I visited a dealer group that sells and rents sprayers to crop contractors. They want a folding agricultural spraying quadcopter, 1,000 a year, to replace tractors on wet or steep ground.

**Load and power.** It carries 80 L, taken as 80 kg. Without battery it should weigh no more than 54.5 kg, because the pilots' licence ends at 150 kg at take-off. Each rotor's structure must carry 550 N of lift. Their pack is given: 18 cells, 67 V nominal (76 V full), 30 Ah, about 15 kg. It drops in from above between guides 256 mm apart, rests on its shoulders and has blade contacts at its rear foot. Hovering at 150 kg may take 22.5 kW.

**Size.** Ready to fly, it must stay within 3.7 m in length and width, the width of their farm tracks. Folded, it must go into a van: 1.2 m square and 1.0 m high. One person folds it without tools, and it must refuse to start with an arm unlocked.

**Spraying.** They need at least 30 L/min in all, with drop size set in flight independently of flow. The pilot must see how much liquid is left. Filling is by a 50 mm hose, from either side. It follows the ground, sees obstacles ahead and behind, and works at night.

**Use.** Expect dust, pesticide, liquid fertiliser and a hose-down every evening. Dealers must be able to change an arm, a pump or a control unit on the farm with hand tools.

**Cost.** Our works cost should stay under 6,500 euros without the pack.

We have our own machining, sheet-metal and assembly shops, and the usual suppliers for castings, forgings, profiles, plastics, rubber, composites, printed parts, springs, motors and electronics.

# The design

At 150 kg each rotor carries 150 × 9.81 / 4 = 368 N in hover. The structure has to take 550 N, so the aircraft can pull 1.5 times its weight. These two figures size nearly everything.

Rotor diameter comes first. For a given lift, hover power falls as the diameter grows. With 1.6 m rotors I reckon on 23 N m at 1,890 rpm, or 79 A at 67 V for each motor: 21.2 kW for four. With 1.4 m rotors that becomes 21.2 × 1.6 / 1.4 = 24.2 kW, which is over the limit. Rotors of 1.8 m would just fit the 3.7 m track, but they need longer arms and leave no room to spare. I take 1.6 m, with the motors 1,190 mm from the centre. The discs then span 3,283 mm, and neighbouring tips pass 83 mm apart.

**Which way the arms fold**

The arm axis lies 715 mm above the floor. If the arms folded down, 618 mm of outer arm plus 97 mm of motor would already reach the ground. If they folded up, the latch would have to hold the lift. So the hinge pins stand upright, 572 mm from the centre, and the latch sees mainly the rotor's drag torque. The pins on one side are about 810 mm apart, so two arms folding towards each other would collide. All four therefore fold the same way round, one along each side, and one set of arm forgings serves all four corners.

At the fold the lift gives 550 N × 0.618 m = 340 N m. Two short 12 mm pins take it in bushes about 58 mm apart, so each carries 5.9 kN, or 52 MPa in shear. They are hardened 420 stainless. I use two pins and not one long one because the cables must pass between them. At the mouth of the root socket the moment is 550 N × 0.861 m = 474 N m. A carbon tube of 60 × 2.5 mm has a section modulus of 6,230 mm³, which gives 76 MPa. The outer tube can do with a 2 mm wall: 265 N m at the mouth of its hinge gives 52 MPa.

A sprung lever hooks behind a pin and draws the fold shut. On two of the arms the rotor tries to open it in hover, with about 1.3 N m, and the spring holds with 1.55. At full thrust that isn't enough, so a red safety slide blocks the hook until a finger draws it back 6 mm. An inductive sensor at each fold tells the flight controller whether the lever is shut.

**Motors and blades**

The motors drive directly; a gearbox would add mass and wear. I buy the stator and magnet ring and build them into our own base and bell on two sealed 6004 bearings. With only its own lips against spray and dust, the upper one could seize in flight, so a 25 × 37 × 7 mm shaft seal lies over it and runs on the shaft's collar; the shaft is hardened 420 stainless for that. The lip is packed with grease, as it would otherwise run dry, and the collar's lower edge is rounded by 0.8 mm so that it doesn't cut the lip when the rotor goes in. To make room, this bearing sits 8 mm below the top of its hub, 20 mm above the lower one. The motor is rated at 24 N m and peaks at 42. Hover needs 23 and 550 N of lift needs 35, so full lift is for gusts only. The 4% left in hover rests on my estimate, so the windings' heat is to be tested.

A 360 g blade with its centre of mass about 0.4 m out pulls 0.36 × 0.4 × 237² = 8 kN. It hangs on an M8 bolt between two forged plates, so that neither plate carries it alone, and it folds back along the arm.

The speed controllers sit on the arms, in the rotor wash. That way two supply leads cross each hinge; with the controllers in the nose it would be three phase leads.

**Frame, pack and tank**

The pack sits in the middle, inside a square of four corner posts and four beams. All are hollow aluminium extrusions, which are cheap at this volume and stiff against twist. Screws clamp each joint, and two spring pins are meant to carry its bending without slip, which I have yet to work out for 550 N. Most leads from front to rear run inside the side beams, out of the pack's way. Copper bars in a sealed tower lead from the pack's socket to the arm cables.

With the frame above the tank, a filler in the middle can't be reached. The tank therefore has a wing on each side that rises to its own filler, and the deck lies level so that air escapes there. Blow moulding would suit larger numbers. At 1,000 a year the cost aim decides for rotational moulding in HDPE, with its cheap two-part tool and 3 mm wall. A baffle in each wing damps the slosh. Each lid has a 68 mm plug for the hose.

The tank stands on four load cells, on bars between the legs, so its weight shows what is left. Two bent aluminium tubes form the legs and skids.

**Making drops**

A pressure nozzle ties drop size to flow. A spinning disc doesn't, because its speed sets the drops. Four 80 mm discs hang from two folding booms under the rear rotors. I expect 9 L/min from each at 10,000 rpm. Two pumps with flexible impellers should give 18 L/min each. Hose bores step down from 16 mm at suction to 12 and then 8 mm. At 16,000 rpm, for the finest drops, a disc takes only 3.5 L/min.

**How the pieces are made**

The cost aim also settles the arm and leg fittings. We need 4,000 of most of them a year, and milling them from solid would turn most of the metal into chips. They are 6061 forgings with 3° draft, machined only at seats, faces, slots and holes. The motor base is die-cast, since its ribs and bosses come free. Metal plates are cut by laser. Injection moulding makes the cases and hangers in glass-filled nylon, the lids, pump bodies and pump covers in glass-filled polypropylene, and the nose and tail covers in ASA. Motors, carbon tubes, blades, radars, camera, valves and connectors are bought.

Assembly starts with the tank, its pumps and its two cross bars. The landing sides come in from left and right, then the frame is bolted on top, then tail, nose, arms and booms. Propellers go on last, once the motors' directions are checked. An arm comes off with four M6 screws, but its leads still need plugs in the root. A pump is held by two M5 screws. Each circuit board is changed with its sealed case.

**Against the note**

- Payload: met in volume only. The tank holds 84 L to the brim, but the mass below allows less.
- Mass: missed. I estimate 62.4 kg without the pack against 54.5. A full tank then means 157 kg at take-off, so until weight comes out, the licence limit allows about 73 L. At 157 kg the motors would also hover at their continuous rating. So 7.9 kg must come out, plus whatever the changes below add, first from the forged fittings and the frame, whose walls have to be worked out anew for 550 N. Until then the flight controller must be set to refuse take-off with more liquid on the load cells than the aircraft, weighed with its pack, leaves under 150 kg: 73 kg by this estimate.
- 550 N a rotor: to be tested. The tube and pin stresses above are low, but the joints are unproven. At that lift the aircraft draws about 617 A, and the battery socket allows 650 A for 30 s only.
- Pack: met for width, with 256 mm between the guide rails. Whether it reaches the blade contacts when its shoulders rest isn't shown; I need the height between them from the buyer.
- Hover power: 21.2 kW at 150 kg by estimate, to be tested. With all pumps and discs at full power the total is 342 A, or 22.9 kW. If the limit of 22.5 covers spraying too, that is a miss and the rotors must grow; I have to ask the buyer.
- Size: met, with 3.28 m ready to fly (limit 3.7), about 1.08 m square folded (1.2) and 877 mm high (1,000).
- Folding without tools: met, by finger slides, levers, ball lock pins and straps. Start lock: missed while each fold's sensor sees only the lever. A second one must watch the slide, which dirt could hold back. The slide is nylon, so it must carry a steel target for that sensor, and a place has to be found where the steel lever round the slide doesn't trip it; to be tested.
- Flow: 36 L/min expected, to be tested. Drop size: missed at the finest setting. Disc speed sets it, but there the four discs take only 14 L/min in all. For 30 L/min their motors would need 7.5 / 3.5 = 2.1 times the power, and weigh more, and the tank board's 30 A fuse and leads would have to grow with them, so I'd ask the buyer whether 14 is enough there.
- Liquid left: measured by load cells and a level gauge; a steady reading on the pilot's remote in flight is to be tested.
- Filling from either side: met, by a 68 mm opening in each lid for the 50 mm hose.
- Ground, obstacles and night: three radars and a camera with two lamps are fitted; to be tested.
- Dust and washing: to be tested. Boards and their plugs are sealed. The battery contacts lie open while the pack is out, so a rubber cap is pushed over them for washing; it comes off before the pack goes in. Each motor's upper bearing has a shaft seal over its own lips: I accept bearing changes there, but not a bearing that seizes in flight.
- Pesticide and liquid fertiliser: not shown. The FKM impellers and seals, nylon atomizer housings and anodised fittings must be soaked in the buyer's products, and any material that fails replaced.
- Repair on the farm: met for pumps, boards and the flight controller; missed for arms and speed controllers until the plugs for their leads are chosen. Those at the root must carry 147 A at full lift and fit inside the arm's tube.
- Cost: not costed; it must be, against the 6,500 euros, before release. Forged fittings, four like arms, extruded beams and the rotomoulded tank serve it.

The model that follows doesn't have the changes that are still open: the weight, the take-off limit, the slide sensors, the flow at the finest drops, and the plugs for arms and speed controllers. I won't release it before they are settled and the tests named above are passed.

design.py (build123d, millimetres) builds the pieces and their assembly, and ends with product, the parts list, where each made piece names the folder of its shop programs. Its other words: bodies: what moves as one, the first standing still; joins: how the copies of a body hold; joints: a tree, each at 0 in the pose drawn; stops: copies that meet at the end of a range; springs: their two ends; cables: drawn only; order: each copy with the way it comes from, and how far; show: about six seconds of the product at work; bends: pressed aside as the other moves; carries: the load of its use; yearly: how many are made in a year; spec: the ratings, loads, sizes and flows of such a product; drives: what moves each axis; tools: tool points with their payload; balances: it walks, flies, swims or balances. Part 1 of 5:

FILE: design.py
"""Folding 80 L spraying quadcopter, without its battery. x to port, y aft, z up."""
import math
from collections import namedtuple
from functools import cache

from build123d import *


# A hole: mouth, direction, diameter, depth; tap: length of thread; sink: diameter of its countersink; fine: the pitch of a fine thread.
Hole = namedtuple("Hole", "at along d depth tap sink fine", defaults=(0, 0, 0))
PITCH = {3: 0.5, 4: 0.7, 5: 0.8, 6: 1, 8: 1.25, 10: 1.5, 12: 1.75}
UP, DOWN, PX, NX, PY, NY = (0, 0, 1), (0, 0, -1), (1, 0, 0), (-1, 0, 0), (0, 1, 0), (0, -1, 0)
SIDES = (1, -1)
FORGE_DRAFT, MOULD_DRAFT, STOCK, CROSS_BOSS = 3, 1, 1, 2
LEAD_IN, FORGED_LEAD_IN = 0.8, 2.2  # chamfers at the mouths of seats; a drafted end hides part of one
ROOT2 = math.sqrt(2)

# ---- Layout
ARM_Z, MOTOR_R = 715, 1190
ARM_ANGLES = (-45, 45, 135, 225)  # port front, port rear, starboard rear, starboard front
POST_R = 255  # face of the corner post, from the centre
FOLD_R, FOLD_OFFSET, FOLD_ANGLE = 572, 12, 135  # the pin stands beside the tube's axis
ESC_R = 1025
TUBE_D, INNER_WALL, OUTER_WALL, SEAT_D, SLEEVE_D = 60, 2.5, 2, 60.3, 68  # the seats leave 0.15 all round for the adhesive
BLADE_STRAP = (FOLD_R + 140, 20, 3)  # start, width and thickness as wound

# ---- Frame; heights from the arm axis
FRAME_BOTTOM, BEAM_TOP, POST_TOP, CAP_T = -95, 40, 40, 6
WEB_IN, WEB_T, BEAM_OUT, BEAM_END, SKIN_T, SKIN_END, RELIEF = 138, 3, 160, 122, 2, 95, 3  # the skin is cut back at the ends, over the screws
RIB_Z, RIB_T, SLOT_L, SLOT_W, SLOT_R = (-25, -57), 7, 150, 16, 7
TAB_T, TAB_END, POST_HALF = 7, 95, 44
POST_VOID = [(-4, 10), (-10, 15), (-10, 40.5), (-35.5, 40.5), (-71, 5)]  # half of it
POST_WEB, POST_SLEEVE = 2.5, (21.5, 52)  # a web ties the knees of the side walls against the arm's moment; bore and length of the cables' sleeve through it
TIE_BOLTS = [(x, s * y) for x, y in ((-16, 22), (-49, 20)) for s in SIDES]
BEAM_SCREW_Y, BEAM_SCREW_Z, BEAM_PIN_Z, BEAM_PIN = 104, (16, -8, -41, -71), (29, -84), (6, 12)  # two pins take a joint's 300 N m, 2.7 kN each, without slip
BEAM_PIN_PROUD = BEAM_PIN[1] - WEB_T - TAB_T  # the pin's chamfer stands clear of the web
DUCT_Y, DUCT_Z, DUCT_SIZE = 62, 13.5, (40, 36, 7)  # where the harness enters and leaves a side beam
ROOT_SQUARE, CABLE_WAY = 64, 24
ANTENNA_X, ANTENNA_D, ANTENNA_H = -15, 38, 62
HOLDER_T, HOLDER_X, HOLDER_SCREW_Z, KEEPER_AT, KEEPER_T = 12, 173, (10, -70), (31, 38), 4
HOLDER = [(-10, -93), (14, -93), (38, -66), (38, 47), (24, 47), (21, -10), (14, -10), (11, 47), (-10, 47)]
KEEPER = [(24, 31), (38, 31), (39, 58), (46, 72), (38, 76), (28, 62), (6, 58), (6, 50), (24, 50)]
GUIDE_Y, GUIDE_SIZE, GUIDE_RAIL = -10, (56, 100, 3), (16, 10)
TOWER_HALF, TOWER_DEEP, TOWER_Z, TOWER_WALL, TOWER_BACK_T = 50, 29, (-88, 85), 2.5, 2
HOOD_HALF, HOOD_DEEP, HOOD_Z = 54, 35, (74, 96)
TOWER_EARS = [(s * 58, z) for s in SIDES for z in (-78, -25)]
# The plus and the minus bar: heights of their arms, depths of their backs in the tower, and the stems that run down to the socket's posts
BUS_Z, BUS_DEEP, BUS_SIZE, BUS_FIX, BUS_STUD = (22, -6), (14, 6), (84, 20, 5), 19, 33
BUS_STEMS = ([(12, 12), (12, -22), (-9, -43), (-9, -73), (-33, -73), (-33, -33), (-12, -12), (-12, 12)], [(33, -16), (33, -73), (9, -73), (9, -16)])
LUG_BARREL, LUG_T_CABLE, LUG_L, TERMINAL_WASHER = (17, 8.5, 4), 2, 26, (6.4, 14, 1.5)
GATE, GLAND_X, GLAND_T, GLAND_LEAD = [(-18, 0), (35, 0), (34, 23.5), (-17, 23.5)], 47, 5, (22, 18.7)  # the cables leave on both sides
FUSE_Z, FUSE_SIZE, FUSE_TAB, FUSE_SCREW = 63, (32, 22), 1, 8  # its cap lies over the tail bulkhead, behind the tail cover
SOCKET_Z, SOCKET_SIZE, SOCKET_SCREW, TERMINAL_X, TERMINAL_SIZE, TERMINAL_SCREW = -56, (92, 56, 38), 41, (-21, 21), (18, 30), 8

# ---- Nose and tail; from the outer face of the bulkhead, on the arm axis, -y outward
BULKHEAD_T, COVER_WALL, COVER_EDGE = 3, 2.5, 6
NOSE_FACETS = [
    [(84, -187, 84), (-84, -187, 84), (92, 0, 102)],  # crown
    [(84, -188, 84), (-84, -188, 84), (86, -192, 53)],  # brow
    [(86, -192, 53), (-86, -192, 53), (48, -136, -38)],  # chin
    [(84, -187, 84), (136, -135, 64), (98, -95, 93)],  # temple
    [(92, 0, 102), (98, -95, 93), (147, -60, 62)],  # shoulder
    [(86, -192, 53), (136, -135, 51), (84, -188, 84)],  # corner
    [(86, -192, 53), (136, -135, 51), (116, -98, -39)],  # cheek
    [(138, -135, 51), (148, 0, 53), (138, -135, 70)],  # flank
    [(138, -135, 51), (148, 0, 53), (122, -98, -39)],  # jaw
    [(48, -136, -40), (-48, -136, -40), (0, 0, -43)],  # floor
]
TAIL_FACETS = [
    [(60, -72, 66), (-60, -72, 66), (66, 0, 80)],
    [(60, -73, 66), (-60, -73, 66), (64, -84, 34)],
    [(64, -84, 34), (-64, -84, 34), (50, -66, -38)],
    [(66, 0, 80), (60, -72, 66), (134, -10, 55)],
    [(64, -84, 34), (126, -40, 34), (60, -73, 66)],
    [(126, -40, 34), (136, 0, 34), (126, -40, 60)],
    [(64, -84, 34), (126, -40, 34), (110, -34, -38)],
    [(50, -66, -41), (-50, -66, -41), (0, 0, -43)],
]
TAIL_EAVES, NOTCH_TOP = 21, 53  # the tail cover reaches over the rear beam
NOSE_EARS = [(s * x, z) for s in SIDES for x, z in ((72, 107), (90, -50))]
TAIL_EARS = [(s * x, -50) for s in SIDES for x in (35, 90)]
NOSE_BULKHEAD = [(120, -66), (120, 53), (140, 54), (140, 60), (84, 100), (80, 114), (64, 114), (58, 101)]  # half of it
TAIL_BULKHEAD = [(120, -66), (120, 44), (112, 52)]
BULKHEAD_SCREWS = [(s * x, z) for s in SIDES for x, z in ((88, RIB_Z[0]), (70, RIB_Z[1]))]
BULKHEAD_WAY = (70, 16, 7, (0, -41))
NOSE_WINDOWS, TAIL_WINDOWS = [(184, 44, 8, (0, 12))], [(48, 46, 8, (s * 68, 10)) for s in SIDES]  # the beams' skin closes them
DENT, DENT_DEEP = [(84, -30), (112, -30), (120, 14), (98, 14)], 2.5
BAND_HALF, BAND_RISE, BAND_TAPER = 62, 2, 4.5  # the raised band down the middle of the nose
TAIL_VENTS, TAIL_VENT_D = [(105, y) for y in (-6, -16, -26)], 5
RADAR_SIZE, RADAR_Y, RADAR_Z, RADAR_SCREW = (76, 66, 22), -130, -30, 26
CHIN_TOP, CHIN_T, CHIN_ROOT, CHIN_BOX, CHIN_WALL, CHIN_RISER, CHIN_HALF, CHIN_SCREW = -44, 4, (6, 20), (85, 9), 2, 3, 34, 24
CAMERA_AT, CAMERA_SIZE, CAMERA_SCREWS = (0, -143, -98), (100, 44, 40), [(s * 14, -104) for s in SIDES]
MODULE_SIZE, MODULE_X, MODULE_Z, MODULE_SCREW = (56, 70, 18), (-64, 0, 64), 22, 40
HUB_SIZE, HUB_CASE, HUB_Z, HUB_GAP, HUB_FLANGE, PCB_T = (180, 52), (194, 64, 26), 22, 25, (222, 50), 1.6
HUB_EARS = [(s * 104, t * 18) for s in SIDES for t in SIDES]
HUB_SCREWS = [(s * x, z) for s in SIDES for x, z in ((85, 21), (85, -21), (37.5, 0))]
HUB_INLET = (72, 12, 4.8, 1.6)  # x, y, pitch and hole of the soldered wires
# The sealed sockets of the two board cases: what plugs in, and x, y and size. Each kind of circuit has its own size.
HUB_PORTS = {name: (25 * k, y, d) for y, row in (
    (12, {"flight controller": 16, "battery": 12, "front radar": 12, "radio": 12, "receiver": 12, "camera": 12, "power": 14}),
    (-12, {"arm 4": 10, "arm 3": 10, "rear radar": 12, "tank": 12, "terrain radar": 12, "arm 2": 10, "arm 1": 10}),
) for k, (name, d) in enumerate(row.items(), -3)}
CASE_PORTS = {name: (24 * k, y, d) for y, row in (
    (11, {"pump 1": 14, "flow meter": 12, "level gauge": 12, "CAN": 12, "inlet": 16}),
    (-11, {"boom 1": 14, "port cells": 10, "starboard cells": 10, "pump 2": 14, "boom 2": 14}),
) for k, (name, d) in enumerate(row.items(), -2)}
SHELF_Z, SHELF_T, SHELF_L, SHELF_HALF, SHELF_SCREW, GNSS_Y, GNSS_SIZE = 70, 2, 112, 36, (24, 85), -78, (66, 14)
REAR_RADAR_Z = 8

# ---- Landing gear
TRACK, LEG_LEAN, SKID_Z, LEG_D, LEG_WALL, LEG_BEND = 772, 20, 22, 32, 1.5, 65
ARCH_FOOT, ARCH_TOP, ARCH_RISE, PAD_Y, PAD_L, PAD_SCREW = 200, 106, 66, 258, 72, 22
LEG_TILT = math.degrees(math.atan(ROOT2 * math.tan(math.radians(LEG_LEAN))))  # in the plane of its arm
LEG_SEAT_D, SOCKET_L, SOCKET_FLOOR, SOCKET_FLANGE, SOCKET_BOLT = 32.3, 64, 14, 12, 27
SOCKET_PLAN = [(28, 20), (17, 44), (-30, 44), (-54, 20)]  # half of it
RING_Z, BAR_D, BAR_WALL, BAR_GAP, BAR_SCREWS = 290, 30, 1.5, 35, (45, 59)
TEE_L, TEE_R, TEE_END_R, TEE_SEAT, CRADLE_L, CRADLE_DEEP, TEE_BOLT = 56, 23.5, 19.5, -6, 76, 18, 9
SADDLE_X, SADDLE_L, SADDLE_TOP, SADDLE_SCREW, CELL_REACH, RADAR_FIX, METER_FIX = 150, 50, 22, 13, 32, 14, 32

# ---- Arm fold; from the pin, x outward
FORK_GAP, FORK_OUT, PIN_BOSS, KNUCKLE, WINDOW, WINDOW_END, THROAT = 35.1, 44, 47.5, 34, 18, -54, 58
TUBE_STOP, WALL_IN, WALL_OUT, CABLE_BORE = 62, -40, -50, 34
INNER_END, OUTER_END, BAND_W, BAND_D, CROSS_SCREW = -127, 137, 22, 75, 92
KNUCKLE_PLAN = [(-66, -45), (-56, -45), (-4, -20), (-4, 16), (-66, 11)]
FORK_PLAN = [(-58, -38), (-30, WALL_OUT), (78, WALL_OUT), (78, 23), (0, 26), (-58, 8)]
FORK_POCKETS = [[(18, -8), (68, -34), (68, 12)], [(-22, -40), (60, -40), (12, -16)], [(-48, -32), (-32, -38), (-16, -12), (-48, 2)]]
PIN_D, PIN_HEAD, PIN_END, BUSH = 12, (20, 2), 14, (14, 12, 20)  # composite bush 12 x 14 x 12
LEVER_AT, CATCH_AT, LUG_R, LUG_HALF, CATCH_HALF, DOWEL_D, DOWEL_GRIP = (44, -64), (-30, -66), 10, 14, 8, 8, 0.02
LEVER_T, LEVER_BEND, LEVER_WEB, LEVER_HALF, LEVER_ENDS, LEVER_TAIL, LEVER_SWING = 2, 3, -84, 14.5, (-94, 76), -55.8, 13
HOOK_TIP, HOOK_THROAT, HOOK_OFFSET = -54, -74.5, 3.5  # the hook's face is an eccentric arc that takes up play, until its throat stops the lever short of the sensor
# The spring shuts the lever with 1.55 N m; the rotor's torque in hover tries to open it with 1.3
SPRING_X, SPRING_D, SPRING_WIRE, SPRING_FREE, SPIGOT, SENSOR_X, SENSOR_GAP = 66, 14, 1.8, 48, 9.5, -11, 4
GRIP_Y, GRIP_T, GRIP_HALF, GRIP_GAP, GRIP_END, GRIP_TRAVEL = -75, 11, 14.2, (9, -58), -102, 6  # the red safety slide in the lever
GRIP_PINS, GRIP_PIN, GRIP_SPRING, GRIP_SPRING_L, GRIP_SPRING_FREE = (-88, -54), (4, 35), (5, 0.6), 24, 28
GRIP_POCKETS = [(-96, 6.5), (-69, 17)]  # middle and length
CLIP_S, CLIP_T, CLIP_R, CLIP_WALL, CLIP_WRAP, CLIP_SCREW = 115, 20, 49, 3, 38, (-62, 13)
WING_PLAN, WING_HALF = [(-127, 5), (-100, 5), (-100, 64), (-127, 37)], 24
ROOT_FLANGE, ROOT_HALF, ROOT_COLLAR, ROOT_L, ROOT_FLOOR, ROOT_SEAT, ROOT_CROSS, ROOT_COUNTERBORE = 23, 43, 44, 74, 4, 14, 14, 11.5

# ---- Propulsion; heights from the arm axis
ESC_SIZE, ESC_FIN, ESC_WAY, ESC_SCREWS, CLAMP_L = (160, 72, 28), 17, 22, [(x * 38, z * 38.5) for x in SIDES for z in SIDES], 100
MOUNT_X, MOUNT_TOP, MOUNT_FLANGE, MOUNT_HALF, MOUNT_CROSS, TUBE_TIP = (-50, 48), 45, 7, 42, -36, 38
MOUNT_KEEL = (-8, 32)  # centre and radius of its round underside
MOUNT_POCKET = [(-46, 21), (44, 21), (44, 38), (-46, 38)]
MOUNT_SCREWS = [(x * 26, y * 49) for x in SIDES for y in SIDES]
BASE_D, BASE_RIM, BASE_FLOOR, HUB_D, HUB_TOP, PILOT_D, PHASE_AT = 170, 61, 48.5, 52, 92, 36, (-15, -66)
PHASE_HOLE, INLET_R, INLET_D, INLET_ANGLES = 20, 68, 14, (-150, -80, -30, -12, 12, 30, 80, 100, 150, 168)  # cooling air enters beside the mount
PHASE_BEND, PHASE_SPLAY, PHASE_LEAN = 25, 20, 25  # the phase leads' radius, and their angles out past the mount and in to the winding
BEARING, BEARING_Z, BEARING_SEATS = (20, 42, 12), (52, 72), (20.01, 42.02)  # 6004 C3 on k5, in H7
STATOR_D, STATOR_Z, RING_D, RING_IN, RING_Z0 = 145, (65, 91), 168, 158, 62
BELL_Z, BELL_HUB, BELL_NOSE, BELL_TOP, VENT_R, VENT_D = (96, 101), 64, 94, 113, 52, 24
PROP_PILOT, PILOT_TOP = 30, BELL_TOP + 4  # the bell's spigot centres the propeller to 0.015
FAN_D, FAN_T, FAN_RIM, FAN_VANES, FAN_PEG_R, FAN_PEG = 194, 2.5, 4, 24, 69, 4
EYE_D, EYE_T, EYE_BORE, BLADE_Z, BLADE_SWING = 42, 14, 14, 134, (-117.7, 118.9)
WASHER_T = 1.9  # 2 mm of PTFE, squeezed by the pivot bolt until the clamp sits on the sleeve
PIVOT_X, PLATE_T, BOSS_TOP, HUB_POST = 55, 7.5, 153.5, (27, 20)
PLATE_Z = (BLADE_Z - EYE_T / 2 - WASHER_T, BLADE_Z + EYE_T / 2 + WASHER_T, 150)
PROP_SCREWS = [(x * 19, y * 12.5) for x in SIDES for y in SIDES]
# Blade sections from the pivot: distance, chord, thickness, pitch angle, lead of the chord's middle, thickness of the edges. 63 x 22 inch.
BLADE = [(12, 33, 13, 0, 0, 12), (45, 40, 11, 4, -1, 7), (95, 68, 10, 13, -6, 0.8), (170, 96, 10, 17, -12, 0.8), (290, 94, 9, 14.5, -10, 0.8),
         (450, 80, 7.5, 10.5, -6, 0.8), (610, 64, 5.8, 7.5, -3, 0.8), (700, 53, 4.4, 6.5, -3, 0.8), (745, 38, 3, 6.5, -6, 0.8)]
BLADE_SPANS = (BLADE[:3], BLADE[2:])  # shank and aerofoil
# The section is thick near its nose and has little camber
AEROFOIL = [(0, 0), (0.45, 0.1), (0.9, 2.15), (1, 0)]  # control points of the thickness along the chord
CAMBER, CAMBER_FROM = 0.015, 95

# ---- Tank; its origin lies on the floor
TANK_WALL, TANK_EDGE, TANK_BLEND, DECK_Z, LEDGE_Z, SUMP_Z, BELLY_Y = 3, 16, 5, 487, 340, 135, 238
NECK_AT, NECK_TILT, WING_HALF_Y, FILLER = (384, 0, 496), 11, 138, (104, 212, 20)
BELLY_AT, BELLY_SLOPE = (140, 205), 48
DECK = dict(front=[((-262, DECK_Z), (-332, 448)), ((-332, 448), (-332, 410)), ((-332, 410), (356, 410)), ((356, 410), (356, 450)), ((356, 450), (306, DECK_Z))],
            side=[((0, DECK_Z), (178, DECK_Z)), ((178, DECK_Z), (207, 452)), ((207, 452), (218, 410))], inside=(0, 0, 450))
WAIST = dict(front=[((-305, 440), (-305, LEDGE_Z)), ((300, 440), (300, LEDGE_Z))],
             side=[((0, 452), (100, 452)), ((198, 440), (228, LEDGE_Z)), ((0, LEDGE_Z), (100, LEDGE_Z))], inside=(0, 0, 400))
BELLY = dict(front=[((s * BELLY_Y, 400), (s * BELLY_Y, 200)) for s in SIDES] + [((-BELLY_Y, 235), (-190, 186))],
             side=[((0, 440), (100, 440)), ((205, 440), (252, 335)), ((140, 205), (80, 186)), ((0, 186), (80, 186))], inside=(0, 0, 300))
SUMP = dict(front=[((s * 125, 200), (s * 62, SUMP_Z)) for s in SIDES], side=[((0, 240), (100, 240)), ((125, 200), (66, SUMP_Z)), ((0, SUMP_Z), (60, SUMP_Z))], inside=(0, 0, 180))
WING = [((320, 508), (215, 470)), ((451, 395), (408, 348)), ((408, 348), (250, 310)), ((150, 300), (150, 400))]
WING_OUT, WING_BLEND, OUTLET_D, GAUGE_Y, GAUGE_D = 85, 30, 36, 215, 22
LEVEL_TICKS, TICK_X, TICK_SIZE = (344, 371, 397, 422.5, 446.5, 472), 272, (26, 3, 0.5)  # 30 to 80 L, on the port wing
BAFFLE_FOOT, BAFFLE_W, BAFFLE_RIM, BAFFLE_T = 320, 200, 12, 2.5  # it goes in through the filler and is swung in about its foot
RAIL_SIZE, RAIL_L = (35, 20, 2), 380
LID_SIZE, LID_R, LID_WALL, LID_Z, LID_RIM, LID_FLOOR = (190, 296), 32, 2.5, (4, 26), 22, 12
COLLAR_T, COLLAR_DROP, COLLAR_LIP = 3, 12, 20
LID_HINGE, LID_LUG_Y, LUG_T, LID_OPEN, LID_PIN = (-103, 4), 70, 4, 116, 4
LATCH_AT, LATCH_L, LATCH_EARS, LATCH_SWING, LATCH_WINDOW = (103, 12), 36.4, 37, 31, (14, 7.5, 19)
COIL_WIRE, COIL_R, COIL_TURNS, COIL_PITCH, COIL_FREE = 1.1, 2.85, 8, 1.15, 55  # shuts the latch with 87 N mm, 5.4 N at the finger
LEDGE_X, LATCH_BITE = 104.4, 4  # the latch bears just beyond its pin, so that the gasket pulls it shut
CAP_X, CAP_BORE, CAP_SCREW, CAP_GROOVES = 2, 68, -67, (-11, 11)
VENT_AT, VENT_STEM, VENT_HOLES, VENT_SKIRT = (30, 92), 6, (7, 6, 4), 24  # circle, count and size of the air holes: 30 Pa at 18 L/min a lid
CAP_PLAN = [(-88, 10), (-56, 10), (-46, 32), (-22, 50), (26, 50), (56, 24), (66, 15)]  # half of it
CASE_Z, CASE_SIZE, CASE_WALL, CASE_EAR, TANK_PCB = 250, (164, 56, 26), 2.5, 91, (150, 44)
TANK_PCB_SCREWS = [(s * x, s * y) for s in SIDES for x, y in ((70, 17), (70, -17), (12, -17))]
INLET_WIRES, OUTPUT_WIRES, OUTPUT_ROWS = (60, 7.2, 3), (37, 4.8, 1.6), {"pump 1": 15, "boom 1": 5, "boom 2": -5, "pump 2": -15}  # x, pitch and hole of the soldered wires
SIGNAL_PLUGS = {"CAN": (-44, 16), "port cells": (-61, 16), "starboard cells": (-61, -16), "flow meter": (-46, -16), "level gauge": (-31, -16)}  # pin 1
CASE_BACK_T, CASE_BOARD, PLUG_H, LAMP_AT = 2, 6, 13, (-35.5, 10)

# ---- Pumps; z along the shaft, y away from the tank
PUMP_UP, PUMP_OFF, PUMP_Y, PUMP_FOOT = 62, 43, 20, (37, -26)
# Each displaces 7.5 cm3 a turn, and gives 18 L/min at 3000 rpm against the 0.8 bar of meter, hoses and valves.
CHAMBER_D, CAM_R, RAMP_END, PUMP_WALL, PUMP_FLOOR, PUMP_TOP, PORT_Z, PORT_L, PORT_D, PORT_BORE = 40, 16.5, 20, 3.5, (8, 11), 30, 20, 48, 16, 11
PUMP_SCREW_R, PUMP_COVER_T, PUMP_BRACKET_T, PUMP_MOTOR, PUMP_SHAFT, VANES = 27, 4, 2, (62, 58), 6, 8
PUMP_PILOT, SEAL_L = 16, 5  # the motor's spigot centres bracket and body, and so the seal, to 0.05
VANE_R, VANE_ROOT, HUB_R = 20.5, 7.5, (4.6, 5.6)  # the vanes press on the wall all round

# ---- Booms and atomizers
BOOM_PIVOT, BOOM_LUG_R, BOOM_D, BOOM_WALL, BOOM_TIP, BOOM_SWING = 82, 16, 30, 1.5, 1203, 126
BOOM_ROOT_D, BOOM_ROOT_X, BOOM_SEAT_D, BOOM_SEAT_X, BOOM_CROSS, TONGUE_Z, LOCK_X, LOCK_LIFT = 38, (-32, 33, 88), 30.3, 42, 66, (-4, 9.4), -21, 39
TONGUE_PLAN = [(-32, 9), (-22, 15), (-2, 15), (6, 25), (20, 25), (28, 15), (39, 15)]  # half of it; it takes a ball lock pin 6 x 30
BOOM_WASHER, WAVE_WASHER, SHOULDER_L = (10.5, 20, 2), (10.5, 21, 1, 2.6), 20  # the shoulder seats on the lug, and leaves the wave washer 1.6 of travel
ATOMIZER_R, ATOMIZER_TILT, HANGER_X, HANGER_D, HANGER_SCREW, NECK_L, NECK_R = (833, 1178), 16, (-58, 25), 37, -42, 92, (17, 25)
HOUSING_Z, HOUSING_FLOOR, HOUSING_R, SKIRT_R, INLET_Z, NECK_SCREW_Z = (-130, -154, -165), -136, 28, 41, -141, -85
WELL_R, WELL_END, FEED_D = (7.3, 9.5), -162, 6  # leads the liquid onto the disc's hub
# A disc takes the full 9 L/min at 10000 rpm, for 0.25 N m and 260 W; it reaches 16000 rpm, for the finest drops, with up to 3.5 L/min.
SPINNER_TOP, SPINNER_PILOT, SPINNER_SHAFT, SPINNER_SCREW, DISC_D, DISC_Z, DISC_RIBS = -78, 50, 5, 13, 80, (-152, -169, -171), 24


# ---------------------------------------------------------------- places
def leg_at(z):
    """x and y of a leg's axis at height z."""
    return TRACK / 2 - (z - SKID_Z) * math.tan(math.radians(LEG_LEAN))


def corner(x, y):
    """A point of the frame's plan, in the corner post's coordinates."""
    return ((x + y) / ROOT2 - POST_R, (y - x) / ROOT2)


def folded(s, n, z=0):
    """A point s along the folded outer tube and n beside it, in the fold's coordinates."""
    return Vector(s, -FOLD_OFFSET - n, z).rotate(Axis.Z, FOLD_ANGLE)


def both(half):
    """An outline from its half at +y."""
    return [*half, *((x, -y) for x, y in reversed(half))]


def across(half):
    """An outline from its half at +x."""
    return [*half, *((-x, y) for x, y in reversed(half))]


def facing(at, along):
    """A place whose +z looks that way."""
    return Plane(Vector(at), z_dir=Vector(along)).location


def seat(hole, lift=0):
    """Where a screw or pin sits in a hole: -z points into it."""
    return facing(Vector(hole.at) - Vector(hole.along) * lift, -Vector(hole.along))


def carried(place, hole):
    """The hole as it lies after a move."""
    return hole._replace(at=(place * Pos(hole.at)).position, along=Plane(place * seat(hole)).z_dir * -1)


def cross_screw(at, along, outside, tube, boss=0):
    """A countersunk M5 that pins a tube in its sleeve. Its head and its thread both lie in the sleeve, whose far wall may have a boss."""
    mouth, way, far = Vector(at), Vector(along), outside + boss - tube / 2 + 4
    return [Hole(mouth - way * outside, way, 5.5, outside, sink=11.2), Hole(mouth + way * (tube / 2 - 1), way, 5, far, far)]


RING = leg_at(RING_Z)
LEVEL = Plane.XY.rotated((0, LEG_TILT, 0))  # the horizontal, in a leg fitting's coordinates
SOCKET_R = ROOT2 * leg_at(ARM_Z + FRAME_BOTTOM)
ARMS = [Rot(0, 0, a) * Pos(0, 0, ARM_Z) for a in ARM_ANGLES]
POSTS = [arm * Pos(POST_R, 0, 0) for arm in ARMS]
FOLDS = [arm * Pos(FOLD_R, FOLD_OFFSET, 0) for arm in ARMS]
ESCS = [arm * Pos(ESC_R, 0, 0) for arm in ARMS]
MOTORS = [arm * Pos(MOTOR_R, 0, 0) for arm in ARMS]
PROPS = [motor * Rot(0, 0, 90) for motor in MOTORS]
BLADES = [prop * Rot(0, 0, a) * Pos(PIVOT_X, 0, BLADE_Z) for prop in PROPS for a in (0, 180)]
SIDE_BEAMS = [Rot(0, 0, a) * Pos(WEB_IN, 0, ARM_Z) for a in (0, 180)]
END_BEAMS = [Rot(0, 0, a) * Pos(WEB_IN, 0, ARM_Z) for a in (-90, 90)]
NOSE, TAIL = ENDS = [Rot(0, 0, a) * Pos(0, -BEAM_OUT - BULKHEAD_T, ARM_Z) for a in (0, 180)]
TOWER = Pos(0, WEB_IN - TOWER_BACK_T, ARM_Z) * Rot(90, 0, 0)
BUS_BARS = [TOWER * Pos(0, 0, deep) for deep in BUS_DEEP]
GUIDES = [Plane((s * WEB_IN, GUIDE_Y, ARM_Z), x_dir=(0, -s, 0), z_dir=(-s, 0, 0)).location for s in SIDES]
HOLDERS = [Plane((x * HOLDER_X, y * (BEAM_END - HOLDER_T / 2), ARM_Z), x_dir=(x, 0, 0), z_dir=(0, -x, 0)).location for x, y in ((1, -1), (1, 1), (-1, 1), (-1, -1))]
HOLDER_FACES = (-1, 1, -1, 1)  # the side of each holder that looks along its beam
SOCKETS = [arm * Pos(SOCKET_R, 0, FRAME_BOTTOM) * Rot(0, -LEG_TILT, 0) for arm in ARMS]
TEES = [Rot(0, 0, a) * Pos(ROOT2 * RING, 0, RING_Z) * Rot(0, -LEG_TILT, 0) for a in ARM_ANGLES]
SKIDS = [Rot(0, 0, a) * Pos(TRACK / 2, 0, SKID_Z) * Rot(0, -LEG_LEAN, 0) for a in (0, 180)]
PADS = [skid * Pos(0, s * PAD_Y, 0) for skid in SKIDS for s in SIDES]
CROSS_BARS = [Rot(0, 0, a) * Pos(0, -RING, RING_Z) for a in (0, 180)]
SIDE_BARS = [Rot(0, 0, a) * Pos(0, -RING, RING_Z) for a in (90, 270)]
SADDLES = [bar * Pos(s * SADDLE_X, 0, 0) for bar in CROSS_BARS for s in SIDES]
NECKS = [Pos(s * NECK_AT[0], *NECK_AT[1:]) * Rot(0, 0, 90 - 90 * s) * Rot(0, NECK_TILT, 0) for s in SIDES]
SLOPE = Vector(1, 0, 0).rotate(Axis.Y, -BELLY_SLOPE)
PUMP_AT = Vector(BELLY_AT[0], PUMP_Y, BELLY_AT[1]) + SLOPE * PUMP_UP + Vector(SLOPE.Z, 0, -SLOPE.X) * PUMP_OFF
PUMPS = [Plane((s * PUMP_AT.X, PUMP_AT.Y, PUMP_AT.Z), x_dir=(-SLOPE.X, 0, -s * SLOPE.Z), z_dir=NY).location for s in SIDES]
CASE = Plane((0, BELLY_Y + 1 + CASE_BACK_T, CASE_Z), x_dir=NX, z_dir=PY).location
BOOM_R = ROOT2 * RING + BOOM_PIVOT
BOOMS = [Rot(0, 0, a) * Pos(BOOM_R, 0, RING_Z) for a in ARM_ANGLES[1:3]]
HANGERS = [boom * Pos(r - BOOM_R, 0, 0) for boom in BOOMS for r in ATOMIZER_R]
LEAN = Rot(0, -ATOMIZER_TILT, 0)
ATOMIZERS = [hanger * LEAN for hanger in HANGERS]
CLIP = Plane(folded(CLIP_S, 0), x_dir=folded(0, 1) - folded(0, 0), z_dir=folded(1, 0) - folded(0, 0)).location
HUB = NOSE * Pos(0, -HUB_GAP - CASE_BACK_T, HUB_Z) * Rot(90, 0, 0)
FRONT_BOARD, TANK_BOARD = (case * Pos(0, 0, CASE_BOARD) for case in (HUB, CASE))


# ---------------------------------------------------------------- features
def outline(points, radius=0):
    anticlockwise = sum(a[0] * b[1] - a[1] * b[0] for a, b in zip(points, [*points[1:], points[0]])) > 0
    with BuildSketch() as flat:
        Polygon(*(points if anticlockwise else points[::-1]), align=None)
        if radius:
            fillet(flat.vertices(), radius)
    return flat.sketch


def oblong(wide, high, radius=0, at=(0, 0)):
    return outline([(at[0] + x * wide / 2, at[1] + y * high / 2) for x, y in ((-1, -1), (1, -1), (1, 1), (-1, 1))], radius)


def disc(d, at=(0, 0)):
    with BuildSketch() as flat:
        with Locations(at):
            Circle(d / 2)
    return flat.sketch


def rod(d, at, along, length, end_d=None):
    """A cylinder, or with end_d a cone."""
    plane = Plane(Vector(at), z_dir=Vector(along))
    return Solid.make_cone(d / 2, end_d / 2, length, plane) if end_d is not None else Solid.make_cylinder(d / 2, length, plane)


def seat_bore(d, mouth, along, depth, lead=LEAD_IN):
    """A bore with a chamfer at its mouth."""
    return [rod(d, mouth, along, depth), rod(d + 2 * lead, mouth, along, lead + 0.5, d - 1)]


def block(x, y, z):
    """A box between two values of each axis."""
    return Solid.make_box(abs(x[1] - x[0]), abs(y[1] - y[0]), abs(z[1] - z[0]), Plane((min(x), min(y), min(z))))


def prism(sketch, start, end, taper=0, edge=0, plane=Plane.XY):
    """The sketch drawn from start to end over the plane, narrowing by the taper, its far edge rounded."""
    way = Axis(plane.offset(start).origin, plane.z_dir * (end - start))
    with BuildPart() as body:
        extrude(plane.offset(start) * sketch, abs(end - start), dir=way.direction)
        if taper:
            draft(body.faces().sort_by(way)[1:-1], Plane(way.position, z_dir=way.direction), taper)
        if edge:
            fillet(body.faces().sort_by(way)[-1].edges(), edge)
    return body.part


def slab(sketch, half, taper=FORGE_DRAFT, edge=2):
    """A body drafted both ways from the parting plane."""
    with BuildPart() as body:
        add(prism(sketch, 0, half, taper, edge))
        mirror(about=Plane.XY)
    return body.part


def sleeve(d, x0, x1, y=0):
    """A forged round along x that lies in the parting plane, with drafted ends."""
    with BuildPart() as body:
        add(rod(d, (x0 - 1, y, 0), PX, x1 - x0 + 2))
        add(slab(oblong(x1 - x0, 2 * d, at=((x0 + x1) / 2, y)), d, edge=0), mode=Mode.INTERSECT)
    return body.part


def screw_boss(d, x, y=0, side=-1):
    """Under or on a forged sleeve of diameter d, for the thread of its screw."""
    return prism(disc(13, (x, y)), side * (d / 2 - 3), side * (d / 2 + CROSS_BOSS), 10)


def turned(profile, radius=0):
    """A profile of (radius, z) turned about z."""
    with BuildPart() as body:
        revolve(Plane.XZ * outline(profile, radius), Axis.Z)
    return body.part


def ring(bore, d, z0, z1):
    return turned([(bore / 2, z0), (d / 2, z0), (d / 2, z1), (bore / 2, z1)])


def swept(*sections):
    with BuildPart() as body:
        loft(sections, ruled=True)
    return body.part


def bores(holes):
    """The room that drills and taps leave; a thread is plain, and its drill goes on to the hole's depth."""
    cuts = []
    for h in holes:
        mouth, way = Vector(h.at), Vector(h.along)
        cuts.append(rod(h.d, mouth, way, h.tap or h.depth))
        if h.tap and h.depth > h.tap:
            cuts.append(rod(h.d - PITCH[h.d], mouth + way * h.tap, way, h.depth - h.tap))
        if h.sink:
            cuts.append(rod(h.sink, mouth, way, (h.sink - h.d) / 2 + 0.5, h.d - 1))
    return cuts


def faceted_core(facets, inside, edge):
    """A sharp convex body that keeps the distance edge from planes (three points each)."""
    with BuildPart() as body:
        Box(3000, 3000, 3000)
        for a, b, c in ([Vector(p) for p in facet] for facet in facets):
            normal = (b - a).cross(c - a).normalized()
            normal *= math.copysign(1, normal.dot(a - Vector(inside)))
            split(bisect_by=Plane(a - normal * edge, z_dir=normal), keep=Keep.BOTTOM)
    return body.part


def faceted(facets, inside, edge, wall=0):
    """A convex body within the planes, its edges rounded; with wall, the room inside it."""
    with BuildPart() as body:
        add(faceted_core(facets, inside, edge))
        offset(amount=edge - wall)
    return body.part


def mirrored(facets):
    """The facets, and those of the other side."""
    square = lambda a, b, c: abs((Vector(b) - a).cross(Vector(c) - a).normalized().X) < 1e-6
    return [*facets, *([(-x, y, z) for x, y, z in facet] for facet in facets if not square(*facet))]


def lengthwise(lines):
    """Facets along y through lines of (x, z)."""
    return [[(a[0], 0, a[1]), (b[0], 0, b[1]), (a[0], 100, a[1])] for a, b in lines]


def crosswise(lines):
    """Facets along x through lines of (y, z)."""
    return [[(0, *a), (0, *b), (100, *a)] for a, b in lines]


def bent(points, thick, radius):
    """The section of a bent sheet whose middle runs through the points."""
    with BuildSketch() as flat:
        with BuildLine():
            FilletPolyline(*points, radius=radius + thick / 2)
        trace(line_width=thick)
    return flat.sketch


# ---------------------------------------------------------------- frame
ROOT_HOLES = [Hole((ROOT_SEAT, y * ROOT_SQUARE / 2, z * ROOT_SQUARE / 2), NX, 6.6, ROOT_SEAT + 1) for y in SIDES for z in SIDES]
INWARD = [Vector(-1, s, 0).normalized() for s in SIDES]  # from a corner along its two beams
POST_HOLES = [
    *(Hole((0, h.at[1], h.at[2]), NX, 6, 14, 14) for h in ROOT_HOLES),
    Hole((0, 0, 0), NX, CABLE_WAY, 84),
    *(Hole((x, s * y, z), INWARD[s < 0], 5, TAB_T + 3, TAB_T + 3) for x, y in [corner(WEB_IN, BEAM_SCREW_Y)] for s in SIDES for z in BEAM_SCREW_Z),
    *(Hole((x, s * y, z), INWARD[s < 0], BEAM_PIN[0], TAB_T + 3) for x, y in [corner(WEB_IN, BEAM_SCREW_Y)] for s in SIDES for z in BEAM_PIN_Z),
    *(Hole((x, s * y, z), -INWARD[s > 0], 5, 10, 10) for x, y in [corner(HOLDER_X, BEAM_END)] for s in SIDES for z in HOLDER_SCREW_Z),
]


def post_section():
    half = [(0, POST_HALF), (corner(BEAM_END, BEAM_END + ROOT2 * POST_HALF)[0], POST_HALF), corner(BEAM_END, WEB_IN), corner(TAB_END, WEB_IN),
            corner(TAB_END, WEB_IN - TAB_T), corner(BEAM_END - 2, WEB_IN - TAB_T)]
    *front, knee, neck = POST_VOID
    with BuildSketch() as section:
        add(outline(both(half), 0.5))
        for cell in ([*front, (knee[0] + POST_WEB, knee[1])], [knee, neck]):
            add(outline(both(cell), 2), mode=Mode.SUBTRACT)
        with Locations(*TIE_BOLTS):
            Circle(7)
            Circle(3.3, mode=Mode.SUBTRACT)  # ports for the tie bolts
    return section.sketch


def make_corner_post():
    with BuildPart() as post:
        add(prism(post_section(), FRAME_BOTTOM, POST_TOP))
        add(bores(POST_HOLES), mode=Mode.SUBTRACT)
    return post.part


CAP_HOLES = [Hole((ANTENNA_X, 0, CAP_T), DOWN, 6, CAP_T + 3, CAP_T + 3)]


def cap_blank():
    with BuildSketch() as flat:
        add(outline(both([(0, POST_HALF), (-38, POST_HALF), (-72, 10)]), 3))
        with Locations(*TIE_BOLTS):
            Circle(3.3, mode=Mode.SUBTRACT)
    return flat.sketch


def make_post_cap():
    with BuildPart() as cap:
        extrude(cap_blank(), CAP_T)
        add(bores(CAP_HOLES), mode=Mode.SUBTRACT)
    return cap.part


BEAM_HOLES = [Hole((WEB_T, s * BEAM_SCREW_Y, z), NX, 5.5, WEB_T + 2) for s in SIDES for z in BEAM_SCREW_Z]
BEAM_PINS = [Hole((WEB_T, s * BEAM_SCREW_Y, z), NX, BEAM_PIN[0], WEB_T + 2) for s in SIDES for z in BEAM_PIN_Z]
FLANGE_W = BEAM_OUT - WEB_IN
SIDE_BEAM_HOLES = [Hole((0, s * GUIDE_Y, z), PX, 4, 12, 9.5) for s in SIDES for z in RIB_Z]
END_BEAM_HOLES = [
    *(Hole((FLANGE_W, x, z), NX, 4, 12, 9.5) for x, z in BULKHEAD_SCREWS),
    *(Hole((0, s * CHIN_SCREW, RIB_Z[1]), PX, 4.3, FLANGE_W + 2) for s in SIDES),
    *(Hole((0, x, z), PX, 4, 12, 9.5) for x, z in TOWER_EARS),
    *(Hole((FLANGE_W, s * RADAR_SCREW, REAR_RADAR_Z), NX, 9, SKIN_T + 3) for s in SIDES),  # room for screws' heads and tips
    *(Hole((FLANGE_W, x, MODULE_Z - MODULE_SCREW), NX, 4, SKIN_T + 2) for x in MODULE_X),
]
BEAM_SLOT = (SLOT_L, SLOT_W, SLOT_R, (0, sum(RIB_Z) / 2))
DUCT_SLOTS = [(*DUCT_SIZE, (s * DUCT_Y, DUCT_Z)) for s in SIDES]


def beam_section():
    """Two closed cells, which take the frame's twist, on one web."""
    (low, high), half = sorted(RIB_Z), RIB_T / 2
    with BuildSketch() as section:
        add(outline([(0, FRAME_BOTTOM), (FLANGE_W, FRAME_BOTTOM), (FLANGE_W, low + half), (WEB_T, low + half), (WEB_T, high - half), (FLANGE_W, high - half),
                     (FLANGE_W, BEAM_TOP), (0, BEAM_TOP)], 0.8))
        for z0, z1 in ((FRAME_BOTTOM + WEB_T, low - half), (high + half, BEAM_TOP - WEB_T)):
            add(outline([(WEB_T, z0), (FLANGE_W - SKIN_T, z0), (FLANGE_W - SKIN_T, z1), (WEB_T, z1)], 0.8), mode=Mode.SUBTRACT)
    return section.sketch


def beam(holes, slots):
    with BuildPart() as body:
        add(prism(beam_section(), -BEAM_END, BEAM_END, plane=Plane.XZ))
        add([prism(oblong(*slot), -1, WEB_T + 1, plane=Plane.YZ) for slot in slots], mode=Mode.SUBTRACT)
        add([block((FLANGE_W - RELIEF, FLANGE_W), (s * SKIN_END, s * BEAM_END), (FRAME_BOTTOM, BEAM_TOP)) for s in SIDES], mode=Mode.SUBTRACT)
        add(bores(BEAM_HOLES + BEAM_PINS + holes), mode=Mode.SUBTRACT)
    return body.part


def make_side_beam():
    """Its upper cell is the duct of the harness, out of the battery's way."""
    return beam(SIDE_BEAM_HOLES, [BEAM_SLOT, *DUCT_SLOTS])


def make_end_beam():
    return beam(END_BEAM_HOLES, [BEAM_SLOT])


def make_blade_holder():
    """A slotted fin on each corner of the frame; ribbed on both faces, so that it fits either hand."""
    with BuildPart() as holder:
        add(prism(outline(HOLDER, 3), 0, HOLDER_T / 2, MOULD_DRAFT))
        with BuildSketch() as pocket:
            add(outline(HOLDER))
            offset(amount=-2.5)
            with Locations(*((0, z) for z in HOLDER_SCREW_Z)):
                Circle(5, mode=Mode.SUBTRACT)
            with Locations(KEEPER_AT):
                Circle(3.6, mode=Mode.SUBTRACT)
            with Locations(*((14, z) for z in (KEEPER_AT[1], *HOLDER_SCREW_Z, -28, -48))):
                Rectangle(60, 2, mode=Mode.SUBTRACT)
        for face in pocket.faces():
            add(prism(face, HOLDER_T / 2, 1.5, MOULD_DRAFT), mode=Mode.SUBTRACT)
        mirror(about=Plane.XY)
        add([rod(5.5, (0, z, -HOLDER_T), UP, 2 * HOLDER_T) for z in HOLDER_SCREW_Z], mode=Mode.SUBTRACT)
        add(rod(2.8, (*KEEPER_AT, -HOLDER_T), UP, 2 * HOLDER_T), mode=Mode.SUBTRACT)
    return holder.part


def make_blade_keeper():
    """The soft red tongue that closes the holder's slot."""
    with BuildPart() as keeper:
        add(slab(outline(KEEPER, 2.5), KEEPER_T / 2, MOULD_DRAFT, 0))
        add(rod(3.8, (*KEEPER_AT, -KEEPER_T), UP, 2 * KEEPER_T), mode=Mode.SUBTRACT)
    return keeper.part


def make_battery_guide():
    """The pack slides down the rails until its shoulders rest on the side beams; its own latches catch under the rails' square ends."""
    wide, high, thick = GUIDE_SIZE
    middle = sum(RIB_Z) / 2
    with BuildPart() as guide:
        add(prism(oblong(wide, high, 6, (0, middle)), 0, thick, MOULD_DRAFT))
        for s in SIDES:  # two rails with a lead-in at the top
            add(swept(Pos(0, 0, thick) * oblong(3, high - 8, at=(s * GUIDE_RAIL[0], middle)), Pos(0, 0, GUIDE_RAIL[1]) * oblong(2.4, high - 26, at=(s * GUIDE_RAIL[0], middle - 8))))
        add([rod(4.5, (0, z, 0), UP, thick) for z in RIB_Z], mode=Mode.SUBTRACT)
    return guide.part


def tower_body(wall=0):
    with BuildPart() as body:
        for half, deep, (z0, z1) in ((TOWER_HALF, TOWER_DEEP, TOWER_Z), (HOOD_HALF, HOOD_DEEP, HOOD_Z)):
            add(prism(oblong(2 * (half - wall), z1 - z0 - 2 * wall, 7 - wall, (0, (z0 + z1) / 2)), 0, deep - wall, 1.5, 4 - wall))
    return body.part


def make_socket_tower():
    """The sealed housing of the bus bars; the battery socket sits on its face, and a rib parts the socket's posts."""
    face = TOWER_DEEP - TOWER_WALL
    with BuildPart() as tower:
        add(tower_body())
        for x, z in TOWER_EARS:
            add(prism(oblong(20, 14, 4, (x - math.copysign(3, x), z)), 0, 3, MOULD_DRAFT))
        add(tower_body(TOWER_WALL), mode=Mode.SUBTRACT)
        add(prism(oblong(2.4, 40, at=(0, TOWER_Z[0] + 22)), face, 2, 0.6))
        for z, deep in zip(BUS_Z, BUS_DEEP):
            top = deep + BUS_SIZE[2]
            add([rod(8.5, (s * BUS_FIX, z, face), DOWN, face - top, 8) for s in SIDES])
            add([rod(2.95, (s * BUS_FIX, z, top), UP, max(face - top, 8.5), 2.65) for s in SIDES], mode=Mode.SUBTRACT)
        add([prism(outline(GATE), s * (TOWER_HALF - 5), s * (TOWER_HALF + 1), plane=Plane.YZ) for s in SIDES], mode=Mode.SUBTRACT)
        add([rod(4.5, (x, z, 0), UP, 3) for x, z in TOWER_EARS], mode=Mode.SUBTRACT)
        add([rod(d, (s * x, z, face), UP, TOWER_WALL) for s in SIDES for d, x, z in ((4.5, SOCKET_SCREW, SOCKET_Z), (3.4, FUSE_SCREW, FUSE_Z))], mode=Mode.SUBTRACT)
        add([prism(oblong(TERMINAL_SIZE[0] + 1, TERMINAL_SIZE[1] + 1, 2, (x, SOCKET_Z)), face, TOWER_DEEP) for x in TERMINAL_X], mode=Mode.SUBTRACT)
    return tower.part


TOWER_BACK = across([(65, TOWER_Z[0]), (65, -16), (TOWER_HALF, -4), (TOWER_HALF, HOOD_Z[0] - 6), (HOOD_HALF, HOOD_Z[0]), (HOOD_HALF, HOOD_Z[1])])
FUSE_WINDOW = [(x * (FUSE_SIZE[0] / 2 + 0.3), FUSE_Z + y * (FUSE_SIZE[1] / 2 + 0.3)) for x, y in ((-1, -1), (1, -1), (1, 1), (-1, 1))]


def make_tower_back():
    """Set in sealant, it shuts the tower and insulates it from the rear beam"""
    with BuildPart() as back:
        with BuildSketch():
            add(outline(TOWER_BACK, 4))
            add([outline(FUSE_WINDOW, 2), *(disc(4.5, at) for at in TOWER_EARS)], mode=Mode.SUBTRACT)
        extrude(amount=-TOWER_BACK_T)
    return back.part


BARRELS = [(BUS_Z[0], BUS_DEEP[0] - LUG_BARREL[1] / 2), (BUS_Z[1], BUS_DEEP[1] + BUS_SIZE[2] + LUG_BARREL[1] / 2)]  # plus lugs lie behind their bar, minus lugs before it
GLAND_SLOTS = [[(u + x * (LUG_BARREL[0] / 2 - 0.2), v + y * (LUG_BARREL[1] / 2 - 0.2)) for x, y in ((-1, -1), (1, -1), (1, 1), (-1, 1))] for u, v in BARRELS]


def make_tower_gland():
    """Grips the lugs' sleeves and a fused lead, and fills the gate."""
    with BuildPart() as gland:
        with BuildSketch():
            add(outline(GATE, 0.5))
            add([disc(4, GLAND_LEAD), *(outline(slot, LUG_BARREL[2] - 0.2) for slot in GLAND_SLOTS)], mode=Mode.SUBTRACT)
        extrude(amount=GLAND_T)
    return gland.part


BUS_TAPS = [[Hole((x, z, 0), UP, 6, BUS_SIZE[2] + 3, BUS_SIZE[2] + 3) for x in (-BUS_STUD, BUS_STUD, *fuse)] for z, fuse in zip(BUS_Z, ([0], []))]
TERMINALS = [[(x, SOCKET_Z + s * TERMINAL_SCREW) for s in SIDES] for x in TERMINAL_X]


def bus_blank(pole):
    x, z, half = BUS_SIZE[0] / 2, BUS_Z[pole], BUS_SIZE[1] / 2
    with BuildSketch() as flat:
        add(outline([(-x, z - half), (-x, z + half), (x, z + half), (x, z - half), *BUS_STEMS[pole]], 3))
        add([*(disc(4, (s * BUS_FIX, z)) for s in SIDES), *(disc(6.6, at) for at in TERMINALS[pole])], mode=Mode.SUBTRACT)
    return flat.sketch


def bus_bar(pole):
    """120 mm2 from the socket's post to the lugs: 2.9 A/mm2 in hover, 5.1 at the peak. An epoxy coat covers all but the terminals."""
    with BuildPart() as bar:
        extrude(bus_blank(pole), BUS_SIZE[2])
        add(bores(BUS_TAPS[pole]), mode=Mode.SUBTRACT)
    return bar.part


def make_plus_bar():
    return bus_bar(0)


def make_minus_bar():
    return bus_bar(1)


# ---------------------------------------------------------------- nose and tail
MODULE_HOLES = [(x, MODULE_Z + s * MODULE_SCREW) for x in MODULE_X for s in SIDES]
NOSE_TAPS = [
    *(Hole((x, 0, z), PY, 3, BULKHEAD_T + 2, BULKHEAD_T + 2) for x, z in [*NOSE_EARS, *((s * SHELF_SCREW[0], SHELF_SCREW[1]) for s in SIDES)]),
    *(Hole((x, 0, z), PY, 3, BULKHEAD_T + 2, BULKHEAD_T + 2) for x, z in [*MODULE_HOLES, *((x, HUB_Z + z) for x, z in HUB_EARS)]),
]
TAIL_TAPS = [Hole((x, 0, z), PY, 3, BULKHEAD_T + 2, BULKHEAD_T + 2) for x, z in TAIL_EARS]

def bulkhead_blank(half, windows, holes):
    with BuildSketch() as flat:
        add(outline(across(half), 1.5))
        add([oblong(*opening) for opening in (BULKHEAD_WAY, *windows)], mode=Mode.SUBTRACT)
        with Locations(*BULKHEAD_SCREWS, *holes):
            Circle(2.25, mode=Mode.SUBTRACT)
    return flat.sketch


def nose_bulkhead_blank():
    return bulkhead_blank(NOSE_BULKHEAD, NOSE_WINDOWS, [(s * CHIN_SCREW, RIB_Z[1]) for s in SIDES])


def tail_bulkhead_blank():
    return bulkhead_blank(TAIL_BULKHEAD, TAIL_WINDOWS, [(s * RADAR_SCREW, REAR_RADAR_Z) for s in SIDES])


def make_nose_bulkhead():
    with BuildPart() as plate:
        add(prism(nose_bulkhead_blank(), -BULKHEAD_T, 0, plane=Plane.XZ))
        add(bores(NOSE_TAPS), mode=Mode.SUBTRACT)
    return plate.part


def make_tail_bulkhead():
    with BuildPart() as plate:
        add(prism(tail_bulkhead_blank(), -BULKHEAD_T, 0, plane=Plane.XZ))
        add(bores(TAIL_TAPS), mode=Mode.SUBTRACT)
    return plate.part


def cover_body(facets, wall=0):
    return faceted(mirrored(facets) + crosswise([((TAIL_EAVES + 12, 0), (TAIL_EAVES + 12, 50))]), (0, -40, 30), COVER_EDGE, wall)


@cache
def nose_body(wall=0):
    """The facets, a raised band down the middle, and a sunk panel in each cheek; with wall, the room inside."""
    with BuildPart() as body:
        add(cover_body(NOSE_FACETS, wall))
        add(cover_body(NOSE_FACETS, wall - BAND_RISE) & prism(oblong(2 * (BAND_HALF - wall), 160 - 2 * wall, at=(0, 60)), 0, 210, BAND_TAPER, plane=Plane.XZ))
        for s in SIDES:
            with BuildSketch() as panel:
                add(outline([(s * x, z) for x, z in DENT], 3))
                if wall:
                    offset(amount=wall)
            add(prism(panel.sketch, 170, 90, MOULD_DRAFT, plane=Plane.XZ).cut(cover_body(NOSE_FACETS, wall + DENT_DEEP)), mode=Mode.SUBTRACT)
    return body.part


def cover(outside, inside, ears, eaves=0):
    """A faceted cup, open toward its bulkhead and notched round the corner posts."""
    edge = BEAM_END + ROOT2 * POST_HALF - BEAM_OUT - BULKHEAD_T + 1
    notch = [(BEAM_END - 3, 0), (BEAM_END - 2, -edge), (BEAM_END + 40, -edge - 43), (BEAM_END + 40, 40)]
    with BuildPart() as shell:
        add(outside)
        for x, z in ears:
            add(prism(oblong(16, 20, 5, (x, z - math.copysign(4, z))), 0, 3, plane=Plane.XZ))
        add(inside, mode=Mode.SUBTRACT)
        split(bisect_by=Plane.XZ.offset(-eaves), keep=Keep.TOP)
        add(prism(outline(across(notch)), -70, NOTCH_TOP), mode=Mode.SUBTRACT)
        add([rod(3.4, (x, 0, z), NY, 3) for x, z in ears], mode=Mode.SUBTRACT)
    return shell.part


def radar_opening():
    """The radar looks out under the brow."""
    half, top = RADAR_SIZE[0] / 2 + 3, RADAR_Z + RADAR_SIZE[1] / 2 + 3
    return block((-half, half), (-200, RADAR_Y + 10), (-60, top))


def make_nose_cover():
    with BuildPart() as nose:
        add(cover(nose_body(), nose_body(COVER_WALL), NOSE_EARS))
        add(radar_opening(), mode=Mode.SUBTRACT)
    return nose.part


def shoulder_vent(x, y):
    """A hole square through one shoulder of the tail cover."""
    a, b, c = (Vector(p) for p in TAIL_FACETS[3])
    out = (b - a).cross(c - a).normalized()
    return Hole((x, y, a.Z - (out.X * (x - a.X) + out.Y * (y - a.Y)) / out.Z), -out, TAIL_VENT_D, COVER_WALL + 3)


TAIL_VENT_HOLES = [h._replace(at=(s * h.at[0], *h.at[1:]), along=(s * h.along.X, h.along.Y, h.along.Z)) for at in TAIL_VENTS for h in [shoulder_vent(*at)] for s in SIDES]


def tail_moulding():
    return cover(cover_body(TAIL_FACETS), cover_body(TAIL_FACETS, COVER_WALL), TAIL_EARS, TAIL_EAVES)


def make_tail_cover():
    with BuildPart() as tail:
        add(tail_moulding())
        add(bores(TAIL_VENT_HOLES), mode=Mode.SUBTRACT)
    return tail.part


CHIN_HOLES = [
    *(Hole((s * CHIN_SCREW, 0, RIB_Z[1]), NY, 4, CHIN_ROOT[0] + 2, CHIN_ROOT[0] + 2) for s in SIDES),
    *(Hole((s * RADAR_SCREW, RADAR_Y + CHIN_RISER, RADAR_Z), NY, 4.5, CHIN_RISER + 2) for s in SIDES),
    *(Hole((x, y, CHIN_TOP), DOWN, 4.5, CHIN_T + 2) for x, y in CAMERA_SCREWS),
]


def chin_section():
    (root, drop), (long, deep), top, high = CHIN_ROOT, CHIN_BOX, CHIN_TOP, RADAR_Z + 12
    with BuildSketch() as section:
        add(outline([(0, top), (0, top - drop), (-root, top - drop), (-root, top - deep), (5 - long, top - deep), (-long, top - CHIN_T), (RADAR_Y, top - CHIN_T),
                     (RADAR_Y, high), (RADAR_Y + CHIN_RISER, high), (RADAR_Y + CHIN_RISER, top)], 0.4))
        add(outline([(-4, top - CHIN_WALL), (-4, top - deep + CHIN_WALL), (6 - long, top - deep + CHIN_WALL), (1 - long, top - CHIN_WALL)], 1), mode=Mode.SUBTRACT)
    return section.sketch


def make_chin_bracket():
    """A box beam for the front radar and the camera; its first mode, near 90 Hz, lies over the rotors' 22 to 38 Hz and their blade passing."""
    with BuildPart() as bracket:
        add(prism(chin_section(), -CHIN_HALF, CHIN_HALF, plane=Plane.YZ))
        add(bores(CHIN_HOLES), mode=Mode.SUBTRACT)
    return bracket.part


SHELF_PATH = [(-SHELF_T / 2, SHELF_SCREW[1] + 8), (-SHELF_T / 2, SHELF_Z), (-SHELF_L, SHELF_Z)]
SHELF_HOLES = [
    *(Hole((s * SHELF_SCREW[0], -SHELF_T, SHELF_SCREW[1]), PY, 3.4, SHELF_T + 2) for s in SIDES),
    *(Hole((s * 20, GNSS_Y, SHELF_Z - SHELF_T / 2), UP, 3.4, SHELF_T + 2) for s in SIDES),
]


def make_receiver_shelf():
    with BuildPart() as shelf:
        add(prism(bent(SHELF_PATH, SHELF_T, SHELF_T), -SHELF_HALF, SHELF_HALF, plane=Plane.YZ))
        add(bores(SHELF_HOLES), mode=Mode.SUBTRACT)
    return shelf.part


def circuit_board(size, screws):
    with BuildPart() as board:
        with BuildSketch():
            Rectangle(*size)
            with Locations(*screws):
                Circle(1.6, mode=Mode.SUBTRACT)
        extrude(amount=PCB_T)
    return board.part


def make_front_board():
    x, y, pitch, d = HUB_INLET
    with BuildPart() as board:
        add(circuit_board(HUB_SIZE, HUB_SCREWS))
        add([rod(d, (x + k * pitch, y, 0), UP, PCB_T) for k in range(2)], mode=Mode.SUBTRACT)
    return board.part


def case_body(size, wall=0):
    wide, high, deep = size
    return prism(oblong(wide - 2 * wall, high - 2 * wall, 6 - wall), 0, deep - wall, 1.5, 4 - wall)


CASE_BOSS = CASE_BOARD + PCB_T


def board_case(size, flange, ears, screws, openings):
    """A cup with a flange; the board hangs from bosses in it. Ears and openings are x, y and diameter."""
    deep = size[2]
    with BuildPart() as case:
        add([case_body(size), prism(oblong(*flange, 7), 0, 3, MOULD_DRAFT)])
        add(case_body(size, CASE_WALL), mode=Mode.SUBTRACT)
        for x, y in screws:
            add(rod(6.4, (x, y, deep - 1), DOWN, deep - 1 - CASE_BOSS, 6))
            add(rod(2.3, (x, y, CASE_BOSS), UP, deep - CASE_WALL - CASE_BOSS, 2), mode=Mode.SUBTRACT)
        add([*(rod(d, (x, y, 0), UP, 3) for x, y, d in ears), *(rod(d, (x, y, deep), DOWN, CASE_WALL) for x, y, d in openings)], mode=Mode.SUBTRACT)
    return case.part


def back_blank(size, flange, ears):
    """Bonded on with sealant: case and board are changed as one sealed module."""
    with BuildSketch() as flat:
        add([oblong(*size[:2], 6), oblong(*flange, 7)])
        add([disc(d, (x, y)) for x, y, d in ears], mode=Mode.SUBTRACT)
    return flat.sketch


HUB_SHELL = (HUB_CASE, HUB_FLANGE, [(*at, 3.4) for at in HUB_EARS])


def make_front_case():
    return board_case(*HUB_SHELL, HUB_SCREWS, HUB_PORTS.values())


def make_front_case_back():
    with BuildPart() as back:
        extrude(back_blank(*HUB_SHELL), -CASE_BACK_T)
    return back.part


# ---------------------------------------------------------------- landing gear
def level(sketch, z):
    """A plan at height z over a leg fitting's origin, shifted so that it follows the leg."""
    return Pos(0, 0, z / LEVEL.z_dir.Z) * (LEVEL * sketch)


SOCKET_TAPS = [carried(LEVEL.location, Hole((x + POST_R - SOCKET_R, y, 0), DOWN, 6, 28, 24)) for x, y in TIE_BOLTS]
SOCKET_CROSS = cross_screw((0, 0, -SOCKET_BOLT), PY, 23, LEG_D)
